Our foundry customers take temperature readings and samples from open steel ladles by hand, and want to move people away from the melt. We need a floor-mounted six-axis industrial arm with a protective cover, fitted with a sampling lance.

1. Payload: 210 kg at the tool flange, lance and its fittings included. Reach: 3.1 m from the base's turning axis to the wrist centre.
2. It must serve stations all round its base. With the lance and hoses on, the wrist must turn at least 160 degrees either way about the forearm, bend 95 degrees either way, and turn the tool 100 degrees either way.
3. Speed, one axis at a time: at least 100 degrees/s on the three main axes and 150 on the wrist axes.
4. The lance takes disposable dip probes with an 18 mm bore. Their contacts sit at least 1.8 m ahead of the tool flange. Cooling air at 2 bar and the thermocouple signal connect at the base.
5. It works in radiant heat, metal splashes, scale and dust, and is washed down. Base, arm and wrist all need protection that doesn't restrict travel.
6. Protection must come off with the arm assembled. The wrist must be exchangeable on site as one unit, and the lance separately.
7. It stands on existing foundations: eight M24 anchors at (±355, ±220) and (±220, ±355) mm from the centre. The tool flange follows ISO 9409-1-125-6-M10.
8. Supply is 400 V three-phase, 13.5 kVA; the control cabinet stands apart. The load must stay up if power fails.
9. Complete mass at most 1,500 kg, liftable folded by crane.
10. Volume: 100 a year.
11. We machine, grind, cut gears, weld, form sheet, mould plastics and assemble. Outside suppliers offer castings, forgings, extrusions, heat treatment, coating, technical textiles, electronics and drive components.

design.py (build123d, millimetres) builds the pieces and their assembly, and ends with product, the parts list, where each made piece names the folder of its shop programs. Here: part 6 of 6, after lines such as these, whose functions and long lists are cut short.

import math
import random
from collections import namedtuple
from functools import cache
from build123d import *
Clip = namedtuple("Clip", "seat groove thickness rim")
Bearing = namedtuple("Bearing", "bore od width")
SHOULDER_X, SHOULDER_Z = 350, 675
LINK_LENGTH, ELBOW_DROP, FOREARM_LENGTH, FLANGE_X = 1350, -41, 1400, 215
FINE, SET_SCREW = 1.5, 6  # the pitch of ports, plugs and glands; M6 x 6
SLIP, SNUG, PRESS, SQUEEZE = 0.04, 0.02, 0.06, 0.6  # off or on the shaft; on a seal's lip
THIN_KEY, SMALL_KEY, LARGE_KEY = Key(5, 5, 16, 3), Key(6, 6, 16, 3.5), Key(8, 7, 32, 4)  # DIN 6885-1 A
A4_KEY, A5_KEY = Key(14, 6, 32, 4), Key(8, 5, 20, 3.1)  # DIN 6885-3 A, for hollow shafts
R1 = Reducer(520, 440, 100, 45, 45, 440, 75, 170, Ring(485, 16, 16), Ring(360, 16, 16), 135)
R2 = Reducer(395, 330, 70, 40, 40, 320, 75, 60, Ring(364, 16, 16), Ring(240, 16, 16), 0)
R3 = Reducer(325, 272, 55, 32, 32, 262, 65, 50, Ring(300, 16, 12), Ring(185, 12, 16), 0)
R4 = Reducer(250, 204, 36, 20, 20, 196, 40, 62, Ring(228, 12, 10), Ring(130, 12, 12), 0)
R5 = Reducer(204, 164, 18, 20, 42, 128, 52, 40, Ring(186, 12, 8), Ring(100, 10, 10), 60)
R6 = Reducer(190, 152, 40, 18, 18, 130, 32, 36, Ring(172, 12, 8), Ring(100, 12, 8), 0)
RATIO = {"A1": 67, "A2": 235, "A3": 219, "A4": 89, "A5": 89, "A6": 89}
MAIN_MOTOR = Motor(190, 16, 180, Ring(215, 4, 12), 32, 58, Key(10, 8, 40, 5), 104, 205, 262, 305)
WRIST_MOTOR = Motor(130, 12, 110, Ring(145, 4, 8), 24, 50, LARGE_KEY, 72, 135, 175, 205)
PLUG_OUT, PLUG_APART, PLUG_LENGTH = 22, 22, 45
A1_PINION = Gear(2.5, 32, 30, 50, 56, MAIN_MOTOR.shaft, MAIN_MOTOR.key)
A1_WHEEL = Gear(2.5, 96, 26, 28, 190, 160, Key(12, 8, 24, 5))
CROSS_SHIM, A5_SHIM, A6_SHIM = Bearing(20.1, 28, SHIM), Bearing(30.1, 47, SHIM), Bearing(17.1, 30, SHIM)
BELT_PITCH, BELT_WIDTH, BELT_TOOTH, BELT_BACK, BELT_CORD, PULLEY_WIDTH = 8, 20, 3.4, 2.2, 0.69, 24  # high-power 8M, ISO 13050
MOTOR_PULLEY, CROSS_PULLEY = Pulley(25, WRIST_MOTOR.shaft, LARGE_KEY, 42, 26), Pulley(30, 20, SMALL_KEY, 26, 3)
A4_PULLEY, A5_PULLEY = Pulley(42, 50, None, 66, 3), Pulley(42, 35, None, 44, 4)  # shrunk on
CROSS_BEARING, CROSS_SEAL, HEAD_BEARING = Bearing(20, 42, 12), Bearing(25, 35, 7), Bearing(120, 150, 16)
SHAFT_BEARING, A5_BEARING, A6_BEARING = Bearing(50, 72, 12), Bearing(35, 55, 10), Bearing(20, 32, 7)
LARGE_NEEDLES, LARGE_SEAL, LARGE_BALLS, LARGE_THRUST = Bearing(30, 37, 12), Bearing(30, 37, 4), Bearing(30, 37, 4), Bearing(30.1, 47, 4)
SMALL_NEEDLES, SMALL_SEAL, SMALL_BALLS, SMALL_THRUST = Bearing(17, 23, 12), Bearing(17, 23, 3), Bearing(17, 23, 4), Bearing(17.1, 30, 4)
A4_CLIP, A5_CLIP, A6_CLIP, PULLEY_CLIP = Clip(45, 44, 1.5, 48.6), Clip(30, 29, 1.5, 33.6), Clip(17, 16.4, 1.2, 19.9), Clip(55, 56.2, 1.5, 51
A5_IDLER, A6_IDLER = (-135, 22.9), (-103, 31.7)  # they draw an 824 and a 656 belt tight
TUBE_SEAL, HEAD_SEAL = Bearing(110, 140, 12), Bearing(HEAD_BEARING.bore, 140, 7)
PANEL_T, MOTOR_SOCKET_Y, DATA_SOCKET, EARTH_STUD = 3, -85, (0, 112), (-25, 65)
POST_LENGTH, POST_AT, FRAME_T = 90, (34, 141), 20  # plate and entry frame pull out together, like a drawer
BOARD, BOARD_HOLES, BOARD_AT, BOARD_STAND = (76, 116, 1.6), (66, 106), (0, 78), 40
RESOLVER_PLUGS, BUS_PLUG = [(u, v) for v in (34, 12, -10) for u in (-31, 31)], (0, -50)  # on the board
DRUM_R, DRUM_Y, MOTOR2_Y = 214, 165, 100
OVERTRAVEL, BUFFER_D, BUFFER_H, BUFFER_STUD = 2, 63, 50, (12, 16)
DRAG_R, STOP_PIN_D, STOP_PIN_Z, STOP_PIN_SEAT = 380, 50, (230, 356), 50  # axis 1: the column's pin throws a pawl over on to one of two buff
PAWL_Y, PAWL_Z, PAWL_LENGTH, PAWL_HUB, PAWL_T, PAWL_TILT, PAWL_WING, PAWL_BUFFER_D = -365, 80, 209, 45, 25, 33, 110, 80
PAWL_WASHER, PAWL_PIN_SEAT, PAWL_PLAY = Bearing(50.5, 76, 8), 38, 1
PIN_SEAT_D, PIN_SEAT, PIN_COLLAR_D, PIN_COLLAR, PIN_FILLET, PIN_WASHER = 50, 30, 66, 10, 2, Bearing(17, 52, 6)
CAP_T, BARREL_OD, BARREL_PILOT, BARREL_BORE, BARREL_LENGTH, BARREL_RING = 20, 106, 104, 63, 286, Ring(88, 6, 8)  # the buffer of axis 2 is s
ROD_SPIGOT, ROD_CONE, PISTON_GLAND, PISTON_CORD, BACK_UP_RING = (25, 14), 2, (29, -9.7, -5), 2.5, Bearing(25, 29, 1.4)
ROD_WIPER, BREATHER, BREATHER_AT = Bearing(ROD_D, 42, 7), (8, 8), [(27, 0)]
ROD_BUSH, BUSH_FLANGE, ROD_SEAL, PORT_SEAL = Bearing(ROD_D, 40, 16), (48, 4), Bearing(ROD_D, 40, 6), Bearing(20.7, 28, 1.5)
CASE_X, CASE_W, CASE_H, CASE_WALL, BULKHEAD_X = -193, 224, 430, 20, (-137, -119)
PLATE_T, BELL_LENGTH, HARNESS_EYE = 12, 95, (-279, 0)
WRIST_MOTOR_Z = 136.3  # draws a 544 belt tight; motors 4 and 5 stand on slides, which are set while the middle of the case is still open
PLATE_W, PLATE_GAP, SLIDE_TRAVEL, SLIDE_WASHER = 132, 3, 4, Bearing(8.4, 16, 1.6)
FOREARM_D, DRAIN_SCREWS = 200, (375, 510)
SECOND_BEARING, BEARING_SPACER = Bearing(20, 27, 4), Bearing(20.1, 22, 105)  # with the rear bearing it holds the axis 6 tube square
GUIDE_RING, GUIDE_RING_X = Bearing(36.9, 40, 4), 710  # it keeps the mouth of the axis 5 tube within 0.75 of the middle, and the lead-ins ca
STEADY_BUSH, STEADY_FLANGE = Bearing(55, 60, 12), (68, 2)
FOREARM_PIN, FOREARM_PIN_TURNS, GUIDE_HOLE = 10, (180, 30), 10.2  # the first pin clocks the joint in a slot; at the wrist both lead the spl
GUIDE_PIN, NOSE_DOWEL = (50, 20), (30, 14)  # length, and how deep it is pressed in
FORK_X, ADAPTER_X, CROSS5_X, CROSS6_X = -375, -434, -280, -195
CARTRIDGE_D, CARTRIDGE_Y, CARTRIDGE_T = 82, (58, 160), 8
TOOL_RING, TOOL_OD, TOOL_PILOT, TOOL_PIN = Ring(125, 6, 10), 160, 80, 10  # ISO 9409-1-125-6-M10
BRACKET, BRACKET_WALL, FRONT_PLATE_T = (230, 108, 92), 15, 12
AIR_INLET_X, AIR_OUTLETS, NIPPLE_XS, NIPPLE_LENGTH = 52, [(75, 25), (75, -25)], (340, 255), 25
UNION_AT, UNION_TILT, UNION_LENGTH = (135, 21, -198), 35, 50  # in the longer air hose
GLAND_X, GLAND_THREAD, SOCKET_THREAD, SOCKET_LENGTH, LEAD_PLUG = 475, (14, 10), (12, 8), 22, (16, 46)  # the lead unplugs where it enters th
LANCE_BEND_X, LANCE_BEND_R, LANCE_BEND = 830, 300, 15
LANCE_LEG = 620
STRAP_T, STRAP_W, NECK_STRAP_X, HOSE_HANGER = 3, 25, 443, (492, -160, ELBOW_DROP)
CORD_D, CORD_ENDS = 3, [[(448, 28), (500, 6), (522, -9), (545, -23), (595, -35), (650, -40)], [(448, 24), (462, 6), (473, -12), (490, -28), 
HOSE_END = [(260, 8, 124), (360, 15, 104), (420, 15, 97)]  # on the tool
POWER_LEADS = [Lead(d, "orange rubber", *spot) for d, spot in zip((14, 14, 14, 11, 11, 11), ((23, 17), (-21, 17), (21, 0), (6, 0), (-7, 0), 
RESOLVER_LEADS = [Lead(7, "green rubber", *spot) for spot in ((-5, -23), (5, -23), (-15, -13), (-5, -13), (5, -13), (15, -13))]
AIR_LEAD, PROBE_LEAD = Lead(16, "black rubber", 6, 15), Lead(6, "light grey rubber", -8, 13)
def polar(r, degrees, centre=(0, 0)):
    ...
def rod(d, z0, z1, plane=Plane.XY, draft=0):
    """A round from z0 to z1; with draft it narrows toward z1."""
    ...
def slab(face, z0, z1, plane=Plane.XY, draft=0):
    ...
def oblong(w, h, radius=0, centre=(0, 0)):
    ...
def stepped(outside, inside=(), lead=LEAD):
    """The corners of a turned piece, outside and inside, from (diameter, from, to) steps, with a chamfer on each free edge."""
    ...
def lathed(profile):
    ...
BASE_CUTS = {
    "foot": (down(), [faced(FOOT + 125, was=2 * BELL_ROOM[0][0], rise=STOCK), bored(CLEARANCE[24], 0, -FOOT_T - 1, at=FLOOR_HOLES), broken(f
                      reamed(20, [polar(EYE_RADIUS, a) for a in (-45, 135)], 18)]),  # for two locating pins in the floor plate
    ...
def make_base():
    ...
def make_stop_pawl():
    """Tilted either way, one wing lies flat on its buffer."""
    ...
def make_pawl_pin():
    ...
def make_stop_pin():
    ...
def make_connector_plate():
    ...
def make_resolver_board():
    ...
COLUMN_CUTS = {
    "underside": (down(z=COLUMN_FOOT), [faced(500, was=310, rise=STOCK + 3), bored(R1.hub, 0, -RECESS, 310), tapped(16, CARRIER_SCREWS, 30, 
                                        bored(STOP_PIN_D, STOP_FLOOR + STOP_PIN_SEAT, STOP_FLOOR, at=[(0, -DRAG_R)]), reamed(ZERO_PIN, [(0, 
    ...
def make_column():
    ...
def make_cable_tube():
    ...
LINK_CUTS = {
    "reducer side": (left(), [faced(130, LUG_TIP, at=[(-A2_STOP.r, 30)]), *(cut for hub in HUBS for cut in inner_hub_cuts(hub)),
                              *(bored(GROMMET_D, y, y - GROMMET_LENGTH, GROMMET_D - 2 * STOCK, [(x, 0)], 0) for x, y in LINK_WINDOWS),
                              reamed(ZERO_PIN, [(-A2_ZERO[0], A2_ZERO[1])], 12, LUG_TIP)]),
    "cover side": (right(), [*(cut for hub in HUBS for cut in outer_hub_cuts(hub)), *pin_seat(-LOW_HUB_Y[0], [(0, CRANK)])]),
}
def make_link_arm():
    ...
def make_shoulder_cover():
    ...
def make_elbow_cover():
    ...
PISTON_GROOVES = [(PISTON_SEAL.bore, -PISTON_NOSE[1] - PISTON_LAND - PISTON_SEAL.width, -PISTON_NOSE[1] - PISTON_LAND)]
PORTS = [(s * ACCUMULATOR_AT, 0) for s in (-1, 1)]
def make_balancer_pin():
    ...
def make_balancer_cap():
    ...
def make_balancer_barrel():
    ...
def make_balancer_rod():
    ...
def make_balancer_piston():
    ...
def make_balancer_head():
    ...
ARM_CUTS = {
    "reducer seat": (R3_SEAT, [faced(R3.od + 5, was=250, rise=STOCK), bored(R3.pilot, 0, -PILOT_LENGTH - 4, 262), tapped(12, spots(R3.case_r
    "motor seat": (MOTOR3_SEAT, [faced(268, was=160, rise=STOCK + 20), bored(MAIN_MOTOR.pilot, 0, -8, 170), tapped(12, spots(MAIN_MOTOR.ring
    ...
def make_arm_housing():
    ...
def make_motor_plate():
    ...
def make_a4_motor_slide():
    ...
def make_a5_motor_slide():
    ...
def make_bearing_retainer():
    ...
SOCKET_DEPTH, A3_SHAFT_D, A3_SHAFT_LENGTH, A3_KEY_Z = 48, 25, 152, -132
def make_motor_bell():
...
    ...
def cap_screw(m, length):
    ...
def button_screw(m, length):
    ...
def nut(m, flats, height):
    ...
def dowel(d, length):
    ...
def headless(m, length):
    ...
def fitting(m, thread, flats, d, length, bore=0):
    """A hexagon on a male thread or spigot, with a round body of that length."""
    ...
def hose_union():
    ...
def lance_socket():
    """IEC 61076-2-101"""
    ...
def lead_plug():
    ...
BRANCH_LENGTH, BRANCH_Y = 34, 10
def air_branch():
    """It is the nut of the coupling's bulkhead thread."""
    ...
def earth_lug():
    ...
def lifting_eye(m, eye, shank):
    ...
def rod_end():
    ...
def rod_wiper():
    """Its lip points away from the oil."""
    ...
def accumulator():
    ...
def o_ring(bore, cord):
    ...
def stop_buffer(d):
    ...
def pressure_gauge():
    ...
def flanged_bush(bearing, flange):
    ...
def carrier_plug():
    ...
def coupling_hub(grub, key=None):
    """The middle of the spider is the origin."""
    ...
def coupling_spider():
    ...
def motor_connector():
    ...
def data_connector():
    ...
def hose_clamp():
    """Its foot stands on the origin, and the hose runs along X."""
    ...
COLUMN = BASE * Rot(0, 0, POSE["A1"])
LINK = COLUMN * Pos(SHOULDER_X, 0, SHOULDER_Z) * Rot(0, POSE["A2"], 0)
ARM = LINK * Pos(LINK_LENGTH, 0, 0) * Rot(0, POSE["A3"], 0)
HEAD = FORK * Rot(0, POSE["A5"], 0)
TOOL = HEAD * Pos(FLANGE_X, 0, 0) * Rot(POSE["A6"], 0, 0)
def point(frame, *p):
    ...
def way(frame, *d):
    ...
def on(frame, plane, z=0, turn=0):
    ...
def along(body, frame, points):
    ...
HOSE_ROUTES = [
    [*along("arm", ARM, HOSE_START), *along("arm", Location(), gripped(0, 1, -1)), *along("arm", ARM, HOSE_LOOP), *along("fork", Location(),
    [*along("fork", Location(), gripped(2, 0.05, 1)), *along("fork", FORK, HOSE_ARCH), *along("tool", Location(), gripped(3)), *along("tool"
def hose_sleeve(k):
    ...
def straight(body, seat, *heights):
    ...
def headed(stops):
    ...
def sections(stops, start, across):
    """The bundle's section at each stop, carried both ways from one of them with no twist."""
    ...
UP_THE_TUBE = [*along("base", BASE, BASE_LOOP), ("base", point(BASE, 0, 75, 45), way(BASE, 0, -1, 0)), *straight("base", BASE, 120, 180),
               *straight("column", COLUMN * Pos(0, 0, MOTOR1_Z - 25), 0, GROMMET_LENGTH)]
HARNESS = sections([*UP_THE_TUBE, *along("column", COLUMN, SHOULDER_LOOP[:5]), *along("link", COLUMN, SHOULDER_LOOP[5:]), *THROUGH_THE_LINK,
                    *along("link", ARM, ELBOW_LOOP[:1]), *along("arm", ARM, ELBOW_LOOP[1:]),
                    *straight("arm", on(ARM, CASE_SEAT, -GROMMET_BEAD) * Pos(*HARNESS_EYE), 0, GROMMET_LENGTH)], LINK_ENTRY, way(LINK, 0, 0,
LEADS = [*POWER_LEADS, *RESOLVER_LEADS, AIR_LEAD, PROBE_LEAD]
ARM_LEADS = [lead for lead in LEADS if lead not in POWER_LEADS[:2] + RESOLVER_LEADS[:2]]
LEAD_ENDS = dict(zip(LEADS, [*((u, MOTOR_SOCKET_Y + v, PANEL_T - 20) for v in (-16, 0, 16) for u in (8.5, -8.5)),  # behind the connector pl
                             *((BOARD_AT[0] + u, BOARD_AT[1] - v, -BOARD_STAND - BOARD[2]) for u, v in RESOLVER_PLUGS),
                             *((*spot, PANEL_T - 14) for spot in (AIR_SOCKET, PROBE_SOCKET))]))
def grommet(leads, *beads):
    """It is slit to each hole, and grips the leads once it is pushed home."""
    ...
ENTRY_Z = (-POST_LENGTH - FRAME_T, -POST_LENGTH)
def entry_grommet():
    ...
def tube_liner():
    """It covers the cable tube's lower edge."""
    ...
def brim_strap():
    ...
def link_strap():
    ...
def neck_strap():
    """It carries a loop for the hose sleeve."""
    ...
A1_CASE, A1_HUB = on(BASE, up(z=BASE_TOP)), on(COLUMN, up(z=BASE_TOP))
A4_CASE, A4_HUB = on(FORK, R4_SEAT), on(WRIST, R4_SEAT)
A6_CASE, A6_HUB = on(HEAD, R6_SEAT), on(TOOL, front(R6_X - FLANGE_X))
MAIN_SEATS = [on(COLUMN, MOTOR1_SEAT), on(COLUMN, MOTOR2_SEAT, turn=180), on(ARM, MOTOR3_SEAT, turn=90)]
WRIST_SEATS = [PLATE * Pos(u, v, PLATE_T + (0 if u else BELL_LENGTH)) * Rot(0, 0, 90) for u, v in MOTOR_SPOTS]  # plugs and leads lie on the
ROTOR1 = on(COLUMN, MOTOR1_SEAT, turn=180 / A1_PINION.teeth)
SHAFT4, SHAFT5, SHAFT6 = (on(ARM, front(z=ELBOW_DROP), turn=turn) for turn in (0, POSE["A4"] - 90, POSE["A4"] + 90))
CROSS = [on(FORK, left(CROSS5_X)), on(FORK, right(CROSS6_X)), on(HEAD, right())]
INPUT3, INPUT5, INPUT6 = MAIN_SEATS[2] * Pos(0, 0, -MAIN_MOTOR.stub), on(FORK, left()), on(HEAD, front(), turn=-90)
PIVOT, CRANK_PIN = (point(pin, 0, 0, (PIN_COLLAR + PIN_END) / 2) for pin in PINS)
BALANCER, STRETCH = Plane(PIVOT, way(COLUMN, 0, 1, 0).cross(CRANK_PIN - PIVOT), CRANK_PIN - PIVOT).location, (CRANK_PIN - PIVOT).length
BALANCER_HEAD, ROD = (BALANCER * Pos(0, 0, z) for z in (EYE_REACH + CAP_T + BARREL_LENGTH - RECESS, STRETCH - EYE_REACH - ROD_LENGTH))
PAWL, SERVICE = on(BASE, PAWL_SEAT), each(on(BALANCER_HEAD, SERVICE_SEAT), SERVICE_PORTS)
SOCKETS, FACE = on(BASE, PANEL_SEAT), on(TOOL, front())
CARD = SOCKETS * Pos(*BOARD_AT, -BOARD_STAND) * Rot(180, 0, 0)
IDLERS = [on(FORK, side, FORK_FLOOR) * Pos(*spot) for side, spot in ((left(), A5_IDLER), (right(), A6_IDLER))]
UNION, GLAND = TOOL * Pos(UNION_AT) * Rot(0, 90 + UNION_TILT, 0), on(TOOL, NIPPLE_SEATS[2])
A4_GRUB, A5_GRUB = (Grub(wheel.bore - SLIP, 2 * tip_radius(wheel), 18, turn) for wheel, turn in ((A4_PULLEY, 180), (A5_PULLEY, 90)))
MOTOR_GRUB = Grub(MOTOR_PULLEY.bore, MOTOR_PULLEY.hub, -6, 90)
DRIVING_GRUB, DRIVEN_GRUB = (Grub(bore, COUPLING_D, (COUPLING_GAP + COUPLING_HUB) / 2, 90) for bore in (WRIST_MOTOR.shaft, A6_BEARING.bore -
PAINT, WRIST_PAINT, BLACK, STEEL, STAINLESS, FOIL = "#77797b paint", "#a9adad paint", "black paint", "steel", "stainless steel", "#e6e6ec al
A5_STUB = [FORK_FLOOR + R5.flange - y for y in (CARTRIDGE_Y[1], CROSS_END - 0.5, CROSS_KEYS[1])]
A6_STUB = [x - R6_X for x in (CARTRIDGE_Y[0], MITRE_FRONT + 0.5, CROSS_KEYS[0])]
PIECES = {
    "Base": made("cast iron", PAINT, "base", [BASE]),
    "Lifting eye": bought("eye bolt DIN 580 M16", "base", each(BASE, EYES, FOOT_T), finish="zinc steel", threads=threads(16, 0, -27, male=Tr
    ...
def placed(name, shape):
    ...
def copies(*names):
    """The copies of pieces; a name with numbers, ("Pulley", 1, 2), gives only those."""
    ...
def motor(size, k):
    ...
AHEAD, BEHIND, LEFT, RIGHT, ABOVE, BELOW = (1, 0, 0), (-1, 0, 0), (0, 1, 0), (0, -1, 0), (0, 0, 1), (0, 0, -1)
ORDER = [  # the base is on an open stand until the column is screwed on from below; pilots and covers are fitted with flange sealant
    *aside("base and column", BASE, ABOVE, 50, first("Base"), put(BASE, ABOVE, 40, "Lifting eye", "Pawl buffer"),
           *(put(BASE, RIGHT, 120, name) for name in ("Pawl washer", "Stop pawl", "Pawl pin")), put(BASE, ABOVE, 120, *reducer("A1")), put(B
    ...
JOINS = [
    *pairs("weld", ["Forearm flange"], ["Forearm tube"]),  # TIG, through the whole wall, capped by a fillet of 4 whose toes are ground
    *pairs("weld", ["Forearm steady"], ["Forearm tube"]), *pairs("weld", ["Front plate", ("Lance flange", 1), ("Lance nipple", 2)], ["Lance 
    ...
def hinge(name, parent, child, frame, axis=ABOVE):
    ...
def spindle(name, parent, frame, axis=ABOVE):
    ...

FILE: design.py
# The ranges are the bare arm's. Within the software limits axis 4 takes 1,150 of the forearm sleeve's 1,220,
# bracket and air coupling clear the guard on axis 5, and on axis 6 the wrist sleeve's 830 span 590.
JOINTS = [
    hinge("A1", "base", "column", A1_HUB), hinge("A2", "column", "link", LINK, LEFT), hinge("A3", "link", "arm", ARM, LEFT),
    hinge("A4", "arm", "fork", A4_HUB, BELOW), hinge("A5", "fork", "head", HEAD, LEFT), hinge("A6", "head", "tool", A6_HUB),
    spindle("A1 input", "column", A1_HUB), spindle("A1 rotor", "column", ROTOR1), spindle("A2 rotor", "column", MAIN_SEATS[1]), spindle("A3 rotor", "arm", MAIN_SEATS[2]),
    spindle("A4 shaft", "arm", SHAFT4), spindle("A4 rotor", "arm", WRIST_SEATS[0], BELOW),
    spindle("A5 input", "fork", INPUT5), spindle("A5 cross shaft", "fork", CROSS[0]), spindle("A5 shaft", "fork", SHAFT5), spindle("A5 rotor", "arm", WRIST_SEATS[1], BELOW),
    spindle("A6 input", "head", INPUT6), spindle("A6 middle shaft", "head", CROSS[2]), spindle("A6 cross shaft", "fork", CROSS[1]), spindle("A6 shaft", "fork", SHAFT6),
    spindle("A5 idler", "fork", IDLERS[0]), spindle("A6 idler", "fork", IDLERS[1]),
    {**spindle("pawl", "base", PAWL), "range": [-2 * PAWL_TILT, 0]},
    {**spindle("balancer", "column", BALANCER, LEFT), "range": [-30, 4]},
    {"name": "balancer rod", "type": "slide", "on": "balancer", "moves": "balancer rod", "at": ROD.position, "axis": way(ROD, *ABOVE), "range": [-52, 162]}]


def geared(follower, driver, ratio, wheel, other, **more):
    return {"follows": follower, "drive": driver, "ratio": ratio, "between": [wheel, other], **more}


def belted(follower, driver, wheel, other, belt):
    return {"follows": follower, "drive": driver, "between": [wheel, other], "belt": belt}


def reduced(axis, follower, part):
    return geared(follower, axis, -RATIO[axis], f"{axis} reducer input-1", f"{axis} reducer {part}-1", unit=True)


# Axis 4 also turns the drives of 5 and 6, and axis 5 that of 6, which the controller takes out; each ratio is for one axis alone
COUPLES = [
    reduced("A1", "A1 input", "output"), geared("A1 rotor", "A1 input", -A1_WHEEL.teeth / A1_PINION.teeth, "A1 pinion-1", "A1 wheel-1"),
    reduced("A2", "A2 rotor", "output"), reduced("A3", "A3 rotor", "case"),
    reduced("A4", "A4 shaft", "case"), belted("A4 rotor", "A4 shaft", "Motor pulley-1", "A4 pulley-1", "Motor belt-1"),
    reduced("A5", "A5 input", "output"), belted("A5 cross shaft", "A5 input", "Pulley-1", "Pulley-4", "A5 belt-1"),
    geared("A5 shaft", "A5 cross shaft", 1, "A5 mitre gear-1", "Mitre gear-1"),
    belted("A5 rotor", "A5 shaft", "Motor pulley-2", "A5 pulley-1", "Motor belt-2"),
    reduced("A6", "A6 input", "output"), geared("A6 middle shaft", "A6 input", -1, "Mitre gear-3", "Mitre gear-4"),
    belted("A6 cross shaft", "A6 middle shaft", "Pulley-2", "Pulley-3", "A6 belt-1"),
    geared("A6 shaft", "A6 cross shaft", 1, "A6 mitre gear-1", "Mitre gear-2"),
    {**belted("A5 idler", "A5 input", "Idler roller-1", "Pulley-4", "A5 belt-1"), "crossed": True},
    {**belted("A6 idler", "A6 middle shaft", "Idler roller-2", "Pulley-3", "A6 belt-1"), "crossed": True}]  # the rollers run on the belts' backs


def drive(axis, size, k, rated, speed):
    return {"joint": axis, "by": copies(*motor(size, k)[:2]), "rated": rated, "peak": 2.5 * rated, "speed": speed, "brake": True}


# Ratings are the reducers'; each motor gives more through its gearing. With the tool counted in the payload, axis 3 holds 4,600 N m at most,
# and axis 2 under 5,200 with the balancer's help.
DRIVES = [drive("A1", "Main", 1, 4900, 123), drive("A2", "Main", 2, 7000, 115), drive("A3", "Main", 3, 4900, 112), drive("A4", "Wrist", 1, 1250, 179),
          {**drive("A5", "Wrist", 2, 1250, 172), "with": "A4"}, {**drive("A6", "Wrist", 3, 700, 219), "with": "A4"}]  # motor 6 turns with axis 5 too


def fitted_bores(setups, *sizes):
    return {"features": [{"at": plane.from_local_coords((*spot, (cut.top + cut.bottom) / 2)), "d": cut.d, "size": "H8" if 100 < cut.d < 400 else "H7"}
                         for plane, cuts in setups.values() for cut in cuts if cut.kind == "bore" and cut.d in sizes for spot in cut.at]}


TOLERANCES = {  # each pilot bore is gauged on the machine, and its finish pass is brought into the band by the wear offset
    "Base": fitted_bores(BASE_CUTS, R1.pilot, STOP_PIN_D),
    "Column": fitted_bores(COLUMN_CUTS, R1.hub, R2.pilot, MAIN_MOTOR.pilot, PIN_SEAT_D, STOP_PIN_D, TUBE_SEAL.bore),
    "Link arm": fitted_bores(LINK_CUTS, R2.hub, R3.hub, PIN_SEAT_D),
    "Arm housing": fitted_bores(ARM_CUTS, R3.pilot, MAIN_MOTOR.pilot, SHAFT_BEARING.od),
    "Wrist fork": fitted_bores(FORK_CUTS, R4.pilot, R5.pilot, HEAD_BEARING.od, HEAD_SEAL.od, CARTRIDGE_D),
    "Wrist head": fitted_bores(HEAD_CUTS, R5.hub, R6.pilot, CARTRIDGE_D),
}


# Cables
# Rails, all from the control cabinet, whose two-channel stop circuit cuts the drives and lets the brakes fall:
#   400 V three-phase from six servo drives, 40 A peak for motors 1 to 3 and 20 A for 4 to 6: motor connector, orange cables 1 to 6 (4 x 4 and 4 x 1.5 mm2)
#   24 V, 6 A from the brake outputs: motor connector, two more cores in each orange cable, brakes 1 to 6
#   24 V, 0.5 A from the control supply: data connector, grey cable, resolver board, which excites and reads resolvers and winding sensors 1 to 6 by the green cables
#   Protective earth: a core in each orange cable, and the green wire to the earth stud
# Cooling air, 2 bar: inlet at the base, black hose, coupling and branch on the bracket, two braided hoses, the lance's bore, four vents in the probe holder
# The probe's thermocouple: contact block, the lance's own light grey cable, its socket, the lead plug, light grey cable along the air hose, probe connector at the base

def cable(d, finish, stops):
    return {"d": d, "finish": finish, "through": [list(stop) for stop in headed(stops)]}


def in_bundle(route, across, over):
    return [(body, point(seat, across, over, 0), way(seat, *ABOVE)) for body, seat in route]


def harnessed(lead, onward):
    """From the connector plate, up the cable tube and, unless it ends in the column, through the link arm to the slide of motor 5."""
    (u, v, z), route = LEAD_ENDS[lead], HARNESS if lead in ARM_LEADS else HARNESS[:len(UP_THE_TUBE)]
    return cable(lead.d, lead.finish, [*straight("base", SOCKETS * Pos(u, v), z, ENTRY_Z[0]), *in_bundle(route, lead.across, lead.over), *onward])


def motor_cable(k, power):
    unit, seat, side = (MAIN_MOTOR, WRIST_MOTOR)[k // 3], [*MAIN_SEATS, *WRIST_SEATS][k], -1 if power else 1
    mouth, stops = seat * plug_mouth(unit, side), []
    if k == 1:
        stops = along("column", COLUMN, [(25, 65 + 8 * side, 560), (45, 148, 708 + 8 * side), (135, 200, SHOULDER_Z + 18 + 14 * side), (203, 212, SHOULDER_Z + PLUG_APART * side)])
    if k == 2:
        stops = along("arm", ARM, [(-290, 62, -318 + 8 * side), (-235, 138, -278 + 8 * side), (-95, 140, -185 + 8 * side), (-PLUG_APART * side - 8, 195, -130)])
    if k > 2:
        y, z = 100 + 14 * (k % 3) - 5 * side, (ARM.inverse() * mouth).position.Z
        turn = (-278, y - 12, -262) if z > -100 else (-263, 72, -262)
        stops = [("arm", point(ARM, *turn), way(ARM, 0, 0.5, 1).normalized()), *along("arm", ARM, [(-256, y + 6, z - 62)] * (z > -100))]
    return harnessed((POWER_LEADS if power else RESOLVER_LEADS)[k], stops + straight(("column", "arm")[k > 1], mouth, 10, 0))


def along_the_sleeve(across):
    # they leave the hood, and the lead leaves the hose sleeve, through a hook-and-loop slit, which is drawn shut
    round_the_elbow = [(-300, 75, -338), (-225, 172, -305), (-45, 232, -180), (120, 215, -110), (175, 170, 40), (200, 50, 150), (280, -25, 165), (365, -62, 172)]
    sleeve = sections([*HOSE_ROUTES[0], *HOSE_ROUTES[1][1:]], 0, way(ARM, *LEFT))
    return along("arm", ARM, [(x, y, z + across) for x, y, z in round_the_elbow]) + in_bundle(sleeve, across, 0)


def air_line(k, loop):
    """A hose across the bracket, and one from there to the lance."""
    outlet, branch = TOOL * Pos(*AIR_OUTLETS[k], -BRACKET[0] / 2), TOOL * Pos(AIR_INLET_X, math.copysign(BRANCH_Y, AIR_OUTLETS[k][1]), BRACKET[0] / 2 - BRACKET_WALL)
    return [cable(8, STAINLESS, straight("tool", branch, -BRANCH_LENGTH, -50) + straight("tool", outlet, 40, 24)),
            cable(8, STAINLESS, straight("tool", outlet, -30, -40) + loop + straight("tool", on(TOOL, NIPPLE_SEATS[k]), NIPPLE_LENGTH + 10, NIPPLE_LENGTH))]

CABLES = [
    *(motor_cable(k, power) for k in range(6) for power in (True, False)),
    cable(5, "grey rubber", along("base", SOCKETS, [(*DATA_SOCKET, PANEL_T - 14), (0, 104, -26), (0, 80, -29), (2, 25, -29), (2, 8, -52), (2, 40, -78)])
          + along("base", CARD, [(0, BUS_PLUG[1] + 25, 40), (*BUS_PLUG, 16), (*BUS_PLUG, BOARD[2])])),
    cable(4, "green rubber", along("base", SOCKETS, [(0, MOTOR_SOCKET_Y + 36, PANEL_T - 20), (-3, -38, -31), (-8, 12, -34), (-12, 58, -26)])
          + straight("base", SOCKETS * Pos(*EARTH_STUD) * Pos(12, 0), -14, -12)),
    harnessed(AIR_LEAD, along_the_sleeve(-5) + along("tool", TOOL, [(482, -10, 95), (496, -76, 106), (425, -112, 130), (270, -92, 143), (180, -100, 158), (90, -112, 190), (42, -62, 220)])
              + straight("tool", TOOL * Pos(AIR_INLET_X, 0), 175, 170)),
    harnessed(PROBE_LEAD, along_the_sleeve(8)[:-len(HOSE_END)] + along("tool", TOOL, [(212, -10, 150), (248, -30, 180), (350, -30, 203), (440, -10, 200)])
              + straight("tool", GLAND * Pos(0, 0, NIPPLE_LENGTH + SOCKET_LENGTH + LEAD_PLUG[1]), 25, 0)),
    cable(PROBE_LEAD.d, PROBE_LEAD.finish, straight("tool", GLAND, NIPPLE_LENGTH, -5)
          + straight("tool", FACE, GLAND_X + 30, LANCE_BEND_X) + straight("tool", TOOL * LANCE_TIP, -LANCE_LEG, -20, STEM_Z[1] - 12)),
    *air_line(0, straight("tool", UNION, 0, UNION_LENGTH) + along("tool", TOOL, [(245, 12, -230), (320, 4, -145)])),
    *air_line(1, along("tool", TOOL, [(100, -23, -180), (148, -18, -173), (212, -8, -125)])),
    *(cable(CORD_D, "#d9d2bd fabric", along("arm", ARM, [(x, *polar((FOREARM_D + CORD_D) / 2 + STRAP_T + 1, turn, (0, ELBOW_DROP))) for x, turn in end])) for end in CORD_ENDS)]

if __name__ == "__main__":
    assembly = Compound(children=[
        *placed("Base", make_base()),  # Base
        *placed("Lifting eye", lifting_eye(16, 35, 27)),  # Lifting eye
        *placed("A1 reducer case", reducer_case(R1)),  # A1 reducer case
        *placed("A1 reducer output", reducer_output(R1)),  # A1 reducer output
        *placed("A1 reducer input", a1_reducer_input()),  # A1 reducer input
        *placed("A1 case screw", cap_screw(16, 70)),  # A1 case screw
        *placed("A1 wheel", make_a1_wheel()),  # A1 wheel
        *placed("Tube seal", lip_seal(TUBE_SEAL)),  # Tube seal
        *placed("Column", make_column()),  # Column
        *placed("A1 carrier screw", cap_screw(16, 160)),  # A1 carrier screw
        *placed("Carrier plug", carrier_plug()),  # Carrier plug
        *placed("Sling eye", lifting_eye(20, 40, 30)),  # Sling eye
        *placed("Cable tube", make_cable_tube()),  # Cable tube
        *placed("Main motor stator", motor_stator(MAIN_MOTOR)),  # Main motor stator
        *placed("Main motor rotor", motor_rotor(MAIN_MOTOR)),  # Main motor rotor
        *placed("Main motor brake", motor_brake(MAIN_MOTOR)),  # Main motor brake
        *placed("Main motor resolver", motor_resolver(MAIN_MOTOR)),  # Main motor resolver
        *placed("Main motor screw", cap_screw(12, 35)),  # Main motor screw
        *placed("A1 pinion", make_a1_pinion()),  # A1 pinion
        *placed("A2 reducer case", reducer_case(R2)),  # A2 reducer case
        *placed("A2 reducer output", reducer_output(R2)),  # A2 reducer output
        *placed("A2 reducer input", reducer_input(R2, [rod(R2.bore, 10 - MOTOR2_Y, 0)], (MAIN_MOTOR.shaft + SLIP, MAIN_MOTOR.key, -MOTOR2_Y, -40))),  # A2 reducer input
        *placed("A2 case screw", cap_screw(16, 70)),  # A2 case screw
        *placed("Link arm", make_link_arm()),  # Link arm
        *placed("A2 hub screw", cap_screw(16, 55)),  # A2 hub screw
        *placed("Balancer pin", make_balancer_pin()),  # Balancer pin
        *placed("Balancer eye", rod_end()),  # Balancer eye
        *placed("Balancer cap", make_balancer_cap()),  # Balancer cap
        *placed("Balancer barrel", make_balancer_barrel()),  # Balancer barrel
        *placed("Balancer head", make_balancer_head()),  # Balancer head
        *placed("Balancer rod", make_balancer_rod()),  # Balancer rod
        *placed("Balancer piston", make_balancer_piston()),  # Balancer piston
        *placed("Piston seal", u_cup(Bearing(PISTON_GROOVES[0][0], BARREL_BORE + 2 * SQUEEZE, 7.8))),  # Piston seal
        *placed("Piston O-ring", o_ring(ROD_SPIGOT[0], PISTON_CORD)),  # Piston O-ring
        *placed("Back-up ring", bush(BACK_UP_RING)),  # Back-up ring
        *placed("Rod wiper", rod_wiper()),  # Rod wiper
        *placed("Breather", fitting(*BREATHER, 11, 9, 13)),  # Breather
        *placed("Rod seal", lip_seal(ROD_SEAL)),  # Rod seal
        *placed("Rod bush", flanged_bush(ROD_BUSH, BUSH_FLANGE)),  # Rod bush
        *placed("Barrel O-ring", o_ring(66, 3)),  # Barrel O-ring
        *placed("Cap screw", cap_screw(8, 35)),  # Cap screw
        *placed("Head screw", cap_screw(8, 75)),  # Head screw
        *placed("Port washer", bush(PORT_SEAL)),  # Port washer
        *placed("Accumulator", accumulator()),  # Accumulator
        *placed("Filling plug", fitting(12, 12, 17, 12, 10)),  # Filling plug
        *placed("Pressure gauge", pressure_gauge()),  # Pressure gauge
        *placed("Charging coupling", fitting(12, 12, 17, 16, 36)),  # Charging coupling
        *placed("Burst disc", fitting(12, 12, 19, 16, 20)),  # Burst disc
        *placed("Pin washer", bush(PIN_WASHER)),  # Pin washer
        *placed("Pin screw, thread lock", cap_screw(16, 110)),  # Pin screw, thread lock
        *placed("Arm housing", make_arm_housing()),  # Arm housing
        *placed("A3 reducer case", reducer_case(R3)),  # A3 reducer case
        *placed("A3 reducer output", reducer_output(R3)),  # A3 reducer output
        *placed("A3 reducer input", reducer_input(R3, socket=(A3_SHAFT_D, LARGE_KEY, -R3.back, -9.5))),  # A3 reducer input
        *placed("A3 case screw", cap_screw(12, 55)),  # A3 case screw
        *placed("A3 hub screw", cap_screw(16, 55)),  # A3 hub screw
        *placed("Shoulder cover", make_shoulder_cover()),  # Shoulder cover
        *placed("Elbow cover", make_elbow_cover()),  # Elbow cover
        *placed("Hub cover screw, thread lock", button_screw(6, 12)),  # Hub cover screw, thread lock
        *placed("A3 input shaft", make_a3_input_shaft()),  # A3 input shaft
        *placed("A3 key", parallel_key(LARGE_KEY)),  # A3 key
        *placed("Forearm tube", make_forearm_tube()),  # Forearm tube
        *placed("Drain screw, thread lock", button_screw(5, 6)),  # Drain screw, thread lock
        *placed("Forearm flange", make_forearm_flange()),  # Forearm flange
        *placed("Forearm steady", make_forearm_steady()),  # Forearm steady
        *placed("Steady bush", flanged_bush(STEADY_BUSH, STEADY_FLANGE)),  # Steady bush
        *placed("Nose dowel", dowel(FOREARM_PIN, NOSE_DOWEL[0])),  # Nose dowel
        *placed("Guide pin", dowel(FOREARM_PIN, GUIDE_PIN[0])),  # Guide pin
        *placed("Forearm screw", cap_screw(10, 35)),  # Forearm screw
        *placed("Wrist adapter", make_wrist_adapter()),  # Wrist adapter
        *placed("A4 hub screw", cap_screw(12, 35)),  # A4 hub screw
        *placed("A4 reducer case", reducer_case(R4)),  # A4 reducer case
        *placed("A4 reducer output", reducer_output(R4)),  # A4 reducer output
        *placed("A4 reducer input", a4_reducer_input()),  # A4 reducer input
        *placed("A4 case screw", cap_screw(10, 40)),  # A4 case screw
        *placed("A4 rear shaft", make_a4_rear_shaft()),  # A4 rear shaft
        *placed("A4 shaft", make_a4_shaft()),  # A4 shaft
        *placed("A5 rear shaft", make_a5_rear_shaft()),  # A5 rear shaft
        *placed("A5 shaft", make_a5_shaft()),  # A5 shaft
        *placed("A6 rear shaft", make_a6_rear_shaft()),  # A6 rear shaft
        *placed("A6 shaft", make_a6_shaft()),  # A6 shaft
        *placed("A4 key", parallel_key(A4_KEY)),  # A4 key
        *placed("A5 key", parallel_key(A5_KEY)),  # A5 key
        *placed("A6 key", parallel_key(THIN_KEY)),  # A6 key
        *placed("Large needle bearing", pressed_in(LARGE_NEEDLES)),  # Large needle bearing
        *placed("Small needle bearing", pressed_in(SMALL_NEEDLES)),  # Small needle bearing
        *placed("Large shaft seal", lip_seal(LARGE_SEAL)),  # Large shaft seal
        *placed("Small shaft seal", lip_seal(SMALL_SEAL)),  # Small shaft seal
        *placed("Large thrust bearing", bush(LARGE_THRUST)),  # Large thrust bearing
        *placed("Small thrust bearing", bush(SMALL_THRUST)),  # Small thrust bearing
        *placed("A4 snap ring", snap_ring(A4_CLIP)),  # A4 snap ring
        *placed("A5 snap ring", snap_ring(A5_CLIP)),  # A5 snap ring
        *placed("A6 snap ring", snap_ring(A6_CLIP)),  # A6 snap ring
        *placed("Pulley snap ring", snap_ring(PULLEY_CLIP)),  # Pulley snap ring
        *placed("A5 spline bearing inner ring", inner_ring(LARGE_BALLS)),  # A5 spline bearing inner ring
        *placed("A5 spline bearing outer ring", outer_ring(LARGE_BALLS)),  # A5 spline bearing outer ring
        *placed("A6 spline bearing inner ring", inner_ring(SMALL_BALLS)),  # A6 spline bearing inner ring
        *placed("A6 spline bearing outer ring", outer_ring(SMALL_BALLS)),  # A6 spline bearing outer ring
        *placed("A5 rear bearing inner ring", inner_ring(A5_BEARING)),  # A5 rear bearing inner ring
        *placed("A5 rear bearing outer ring", outer_ring(A5_BEARING)),  # A5 rear bearing outer ring
        *placed("A6 rear bearing inner ring", inner_ring(A6_BEARING)),  # A6 rear bearing inner ring
        *placed("A6 rear bearing outer ring", outer_ring(A6_BEARING)),  # A6 rear bearing outer ring
        *placed("A6 second bearing inner ring", inner_ring(SECOND_BEARING)),  # A6 second bearing inner ring
        *placed("A6 second bearing outer ring", outer_ring(SECOND_BEARING)),  # A6 second bearing outer ring
        *placed("Bearing spacer", bush(BEARING_SPACER)),  # Bearing spacer
        *placed("Guide ring", snap_ring(Clip(GUIDE_RING.od, GUIDE_RING.bore, GUIDE_RING.width, GUIDE_RING.od))),  # Guide ring
        *placed("Shaft bearing inner ring", inner_ring(SHAFT_BEARING)),  # Shaft bearing inner ring
        *placed("Shaft bearing outer ring", outer_ring(SHAFT_BEARING)),  # Shaft bearing outer ring
        *placed("Bearing retainer", make_bearing_retainer()),  # Bearing retainer
        *placed("Retainer screw, thread lock", button_screw(6, 12)),  # Retainer screw, thread lock
        *placed("Hub spacer", bush(HUB_SPACER)),  # Hub spacer
        *placed("A4 pulley", shaft_pulley(A4_PULLEY, A4_GRUB, A5_BEARING, A5_BEARING_X - PULLEY4_X + PULLEY_WIDTH, PULLEY_CLIP)),  # A4 pulley
        *placed("A5 pulley", shaft_pulley(A5_PULLEY, A5_GRUB, A6_BEARING, A6_BEARING_X - PULLEY5_X + PULLEY_WIDTH)),  # A5 pulley
        *placed("Motor pulley", pulley(MOTOR_PULLEY, MOTOR_GRUB)),  # Motor pulley
        *placed("Motor belt", toothed_belt(A4_PULLEY, -WRIST_MOTOR_Z, MOTOR_PULLEY)),  # Motor belt
        *placed("Motor plate", make_motor_plate()),  # Motor plate
        *placed("Plate dowel", dowel(8, 20)),  # Plate dowel
        *placed("Plate screw", cap_screw(8, 25)),  # Plate screw
        *placed("Gap strip", joined(slab(oblong(4, CASE_W - 4), 0, PLATE_T))),  # Gap strip
        *placed("A4 motor slide", make_a4_motor_slide()),  # A4 motor slide
        *placed("A5 motor slide", make_a5_motor_slide()),  # A5 motor slide
        *placed("Slide washer", bush(SLIDE_WASHER)),  # Slide washer
        *placed("Slide screw", cap_screw(8, 30)),  # Slide screw
        *placed("Motor bell", make_motor_bell()),  # Motor bell
        *placed("Driven hub", coupling_hub(DRIVEN_GRUB)),  # Driven hub
        *placed("Coupling spider", coupling_spider()),  # Coupling spider
        *placed("Driving hub", coupling_hub(DRIVING_GRUB, WRIST_MOTOR.key)),  # Driving hub
        *placed("Set screw, thread lock", headless(SET_SCREW, SET_SCREW)),  # Set screw, thread lock
        *placed("Wrist motor stator", motor_stator(WRIST_MOTOR)),  # Wrist motor stator
        *placed("Wrist motor rotor", motor_rotor(WRIST_MOTOR)),  # Wrist motor rotor
        *placed("Wrist motor brake", motor_brake(WRIST_MOTOR)),  # Wrist motor brake
        *placed("Wrist motor resolver", motor_resolver(WRIST_MOTOR)),  # Wrist motor resolver
        *placed("Wrist motor screw", cap_screw(8, 25)),  # Wrist motor screw
        *placed("Bell screw", cap_screw(8, 120)),  # Bell screw
        *placed("Wrist fork", make_wrist_fork()),  # Wrist fork
        *placed("Throat buffer", joined(slab(oblong(40, 70, 4), 0, 4))),  # Throat buffer
        *placed("Wrist head", make_wrist_head()),  # Wrist head
        *placed("A5 reducer case", reducer_case(R5)),  # A5 reducer case
        *placed("A5 reducer output", reducer_output(R5)),  # A5 reducer output
        *placed("A5 reducer input", stub_input(R5, *A5_STUB)),  # A5 reducer input
        *placed("A5 case screw", cap_screw(8, 35)),  # A5 case screw
        *placed("A5 carrier screw", cap_screw(10, 80)),  # A5 carrier screw
        *placed("A6 reducer case", reducer_case(R6)),  # A6 reducer case
        *placed("A6 reducer output", reducer_output(R6)),  # A6 reducer output
        *placed("A6 reducer input", stub_input(R6, *A6_STUB)),  # A6 reducer input
        *placed("A6 case screw", cap_screw(8, 35)),  # A6 case screw
        *placed("Bearing cartridge", make_bearing_cartridge()),  # Bearing cartridge
        *placed("Cartridge screw", cap_screw(6, 20)),  # Cartridge screw
        *placed("Trunnion", make_trunnion()),  # Trunnion
        *placed("Trunnion screw", cap_screw(8, 60)),  # Trunnion screw
        *placed("Head bearing inner ring", inner_ring(HEAD_BEARING)),  # Head bearing inner ring
        *placed("Head bearing outer ring", outer_ring(HEAD_BEARING)),  # Head bearing outer ring
        *placed("Head seal", lip_seal(HEAD_SEAL)),  # Head seal
        *placed("Cross shaft", make_cross_shaft()),  # Cross shaft
        *placed("Cross bearing inner ring", inner_ring(CROSS_BEARING)),  # Cross bearing inner ring
        *placed("Cross bearing outer ring", outer_ring(CROSS_BEARING)),  # Cross bearing outer ring
        *placed("Cross seal", lip_seal(CROSS_SEAL)),  # Cross seal
        *placed("Cross key", parallel_key(SMALL_KEY)),  # Cross key
        *placed("Cross shim", cross_shim()),  # Cross shim
        *placed("A5 shim", bush(A5_SHIM)),  # A5 shim
        *placed("A6 shim", bush(A6_SHIM)),  # A6 shim
        *placed("Mitre gear", mitre_gear(CROSS_BEARING.bore)),  # Mitre gear
        *placed("A5 mitre gear", mitre_gear(A5_CLIP.seat, A5_KEY)),  # A5 mitre gear
        *placed("A6 mitre gear", mitre_gear(A6_CLIP.seat, THIN_KEY)),  # A6 mitre gear
        *placed("Pulley", pulley(CROSS_PULLEY)),  # Pulley
        *placed("End washer", bush(Bearing(6.4, 24, 2))),  # End washer
        *placed("End screw, thread lock", button_screw(6, 12)),  # End screw, thread lock
        *placed("A5 belt", wrist_belt(CROSS5_X, A5_IDLER)),  # A5 belt
        *placed("A6 belt", wrist_belt(CROSS6_X, A6_IDLER)),  # A6 belt
        *placed("Idler stud", idler_stud()),  # Idler stud
        *placed("Idler roller", idler_roller()),  # Idler roller
        *placed("Idler screw", cap_screw(8, 70)),  # Idler screw
        *placed("Belt cover", make_belt_cover()),  # Belt cover
        *placed("Belt cover screw", cap_screw(6, 20)),  # Belt cover screw
        *placed("Tool flange", make_tool_flange()),  # Tool flange
        *placed("Tool flange screw", cap_screw(8, 35)),  # Tool flange screw
        *placed("Connector plate", make_connector_plate()),  # Connector plate
        *placed("Connector plate screw", button_screw(6, 12)),  # Connector plate screw
        *placed("Motor connector", motor_connector()),  # Motor connector
        *placed("Connector screw", cap_screw(4, 12)),  # Connector screw
        *placed("Connector nut", nut(4, 7, 3.2)),  # Connector nut
        *placed("Data connector", data_connector()),  # Data connector
        *placed("Data connector nut", nut(25, 30, 4)),  # Data connector nut
        *placed("Air inlet", fitting(12, 14, 17, 14, 28, 8)),  # Air inlet
        *placed("Probe connector", fitting(12, 14, 17, 12, 18)),  # Probe connector
        *placed("Bulkhead nut", nut(12, 17, 6)),  # Bulkhead nut
        *placed("Earth stud", button_screw(6, 12)),  # Earth stud
        *placed("Earth lug", earth_lug()),  # Earth lug
        *placed("Earth nut", nut(6, 10, 5.2)),  # Earth nut
        *placed("Board spacer", nut(3, 5.5, BOARD_STAND)),  # Board spacer
        *placed("Resolver board", make_resolver_board()),  # Resolver board
        *placed("Board screw", cap_screw(3, 8)),  # Board screw
        *placed("Guard half", make_guard_half()),  # Guard half
        *placed("Guard screw, thread lock", button_screw(8, 12)),  # Guard screw, thread lock
        *placed("Seam strip", make_seam_strip()),  # Seam strip
        *placed("Seam screw, thread lock", cap_screw(6, 8)),  # Seam screw, thread lock
        *placed("Hose clamp", hose_clamp()),  # Hose clamp
        *placed("Clamp screw, thread lock", button_screw(8, 12)),  # Clamp screw, thread lock
        *placed("Tool clamp screw, thread lock", button_screw(8, 20)),  # Tool clamp screw, thread lock
        *placed("Tool dowel", dowel(TOOL_PIN, 30)),  # Tool dowel
        *placed("Tool disc", make_tool_disc()),  # Tool disc
        *placed("Disc screw", cap_screw(10, 30)),  # Disc screw
        *placed("Tool bracket", make_tool_bracket()),  # Tool bracket
        *placed("Bracket screw", cap_screw(10, 45)),  # Bracket screw
        *placed("Air coupling", fitting(12, 27, 24, 22, 55, 8)),  # Air coupling
        *placed("Air branch", air_branch()),  # Air branch
        *placed("Air fitting", fitting(12, 24, 19, 15, 30, 6)),  # Air fitting
        *placed("Hose union", hose_union()),  # Hose union
        *placed("Clamp stay", make_clamp_stay()),  # Clamp stay
        *placed("Stay screw", cap_screw(6, 20)),  # Stay screw
        *placed("Front plate", make_front_plate()),  # Front plate
        *placed("Front plate screw", cap_screw(8, 25)),  # Front plate screw
        *placed("Lance neck", make_lance_neck()),  # Lance neck
        *placed("Lance flange", make_lance_flange()),  # Lance flange
        *placed("Lance screw", cap_screw(8, 35)),  # Lance screw
        *placed("Lance nut", nut(8, 13, 6.8)),  # Lance nut
        *placed("Lance", make_lance()),  # Lance
        *placed("Probe holder", make_probe_holder()),  # Probe holder
        *placed("Probe stem", make_probe_stem()),  # Probe stem
        *placed("Contact block", lathed(stepped([(14, -12, 0), (STEM_D, 0, 36), (8, 36, 50)]))),  # Contact block
        *placed("Lance nipple", fitting(12, 3, 17, 14, NIPPLE_LENGTH, 6)),  # Lance nipple
        *placed("Lance gland", fitting(12, 3, 19, GLAND_THREAD[0], NIPPLE_LENGTH, PROBE_LEAD.d)),  # Lance gland
        *placed("Lance socket", lance_socket()),  # Lance socket
        *placed("Lead plug", lead_plug()),  # Lead plug
        *placed("Lance band", lance_wrap()),  # Lance band
        *placed("Shield spine", make_shield_spine()),  # Shield spine
        *placed("Left shield", make_left_shield()),  # Left shield
        *placed("Right shield", make_right_shield()),  # Right shield
        *placed("Shield screw, thread lock", button_screw(8, 10)),  # Shield screw, thread lock
        *placed("Gusset", make_gusset()),  # Gusset
        *placed("Gusset strap", make_gusset_strap()),  # Gusset strap
        *placed("Base skirt", make_base_skirt()),  # Base skirt
        *placed("Column cover", make_column_cover()),  # Column cover
        *placed("Arm sleeve", make_arm_sleeve()),  # Arm sleeve
        *placed("Elbow hood", make_elbow_hood()),  # Elbow hood
        *placed("Brim strap", brim_strap()),  # Brim strap
        *placed("Link strap", link_strap()),  # Link strap
        *placed("Neck strap", neck_strap()),  # Neck strap
        *placed("Forearm hose sleeve", hose_sleeve(0)),  # Forearm hose sleeve
        *placed("Wrist hose sleeve", hose_sleeve(1)),  # Wrist hose sleeve
        *placed("Stop pin", make_stop_pin()),  # Stop pin
        *placed("Stop buffer", stop_buffer(BUFFER_D)),  # Stop buffer
        *placed("Stop pawl", make_stop_pawl()),  # Stop pawl
        *placed("Pawl pin", make_pawl_pin()),  # Pawl pin
        *placed("Pawl washer", bush(PAWL_WASHER)),  # Pawl washer
        *placed("Pawl buffer", stop_buffer(PAWL_BUFFER_D)),  # Pawl buffer
        *placed("Grease plug", headless(20, 10)),  # Grease plug
        *placed("Entry grommet", entry_grommet()),  # Entry grommet
        *placed("Frame post", nut(4, 7, POST_LENGTH)),  # Frame post
        *placed("Post screw", cap_screw(4, 12)),  # Post screw
        *placed("Frame screw", cap_screw(4, 30)),  # Frame screw
        *placed("Tube grommet", grommet(LEADS)),  # Tube grommet
        *placed("Tube liner", tube_liner()),  # Tube liner
        *placed("Harness grommet", grommet(ARM_LEADS, 0)),  # Harness grommet
    ])

    product = {
        "name": "Six-axis industrial robot arm in a heat jacket, with a sampling lance",
        "yearly": 100,
        "pieces": {name: p.spec if "bought" in p.spec else {"folder": name.lower().replace(" ", "_"), **p.spec} for name, p in PIECES.items()},
        "bodies": {body: [f"{name}-{k}" for name, p in PIECES.items() for k, b in enumerate(p.bodies, 1) if b == body] for body in ["base", *(j["moves"] for j in JOINTS)]},
        "joins": JOINS,
        "joints": JOINTS,
        "loops": [{"between": ["balancer rod", "link"], "at": CRANK_PIN, "axis": way(LINK, *LEFT)}],
        "couples": COUPLES,
        "followers": [{"joint": "pawl", "between": ["Stop pawl-1", "Stop pin-1"], "pushed": True}],
        "stops": [{"joint": "pawl", "at": end, "between": ["Stop pawl-1", f"Pawl buffer-{k}"]} for k, end in ((1, 0), (2, -2 * PAWL_TILT))],
        "drives": DRIVES,
        "tools": [{"on": "Tool flange-1", "at": TOOL.position, "payload_kg": 210}],  # the lance counts in it
        "slings": [["Column cover-1", "column", "link"], ["Elbow hood-1", "arm", "link"], ["Forearm hose sleeve-1", "fork", "arm"], ["Wrist hose sleeve-1", "fork", "tool"]],
        "bends": [["Column cover-1", name] for name in ("Link arm-1", "Accumulator-1", "Balancer head-1", "Filling plug-2")],
        "cables": CABLES,
        "order": ORDER,
        "tolerances": TOLERANCES,
        "show": [
            {"move": {"A1": 50, "A2": 45, "A3": -15, "A4": -8, "A5": 5, "A6": 20}, "seconds": 1.5},
            {"move": {"A2": 70, "A3": -42, "A5": 12}, "seconds": 1},
            {"move": {"A2": 45, "A3": -25, "A5": -10}, "seconds": 1},
            {"move": {"A1": -30, "A2": 25, "A3": -5, "A4": 45, "A5": -30, "A6": -45}, "seconds": 1.5},
            {"move": {"A1": 0, "A2": 0, "A3": 0, "A4": 0, "A5": 0, "A6": 0}, "seconds": 1.5}],
        "stands": False,
        "mounted": ["Base-1"],
        "spec": {"grams": 1154000 + 60000,  # the bare arm, and an estimate for jacket, guard and tool
                 "volts": 400, "watts": 13500,  # the cabinet's supply, in VA
                 "mates": [["Tool flange-1", "PCD 125"]],
                 "loads": [{"in": "Balancer barrel-1", "bar": 300}],
                 "flows": [{"of": "oil", "bar": 300, "in": point(BALANCER_HEAD, *PORTS[0], 16), "out": point(BALANCER_HEAD, 24, 0, -10), "bore": 6},
                           {"of": "air", "bar": 2, "in": point(TOOL, NIPPLE_XS[1], 0, -45), "out": point(TOOL * LANCE_TIP, HOLDER_NECK / 2 - 2, 0, VENT_Z), "bore": 5}]},
    }
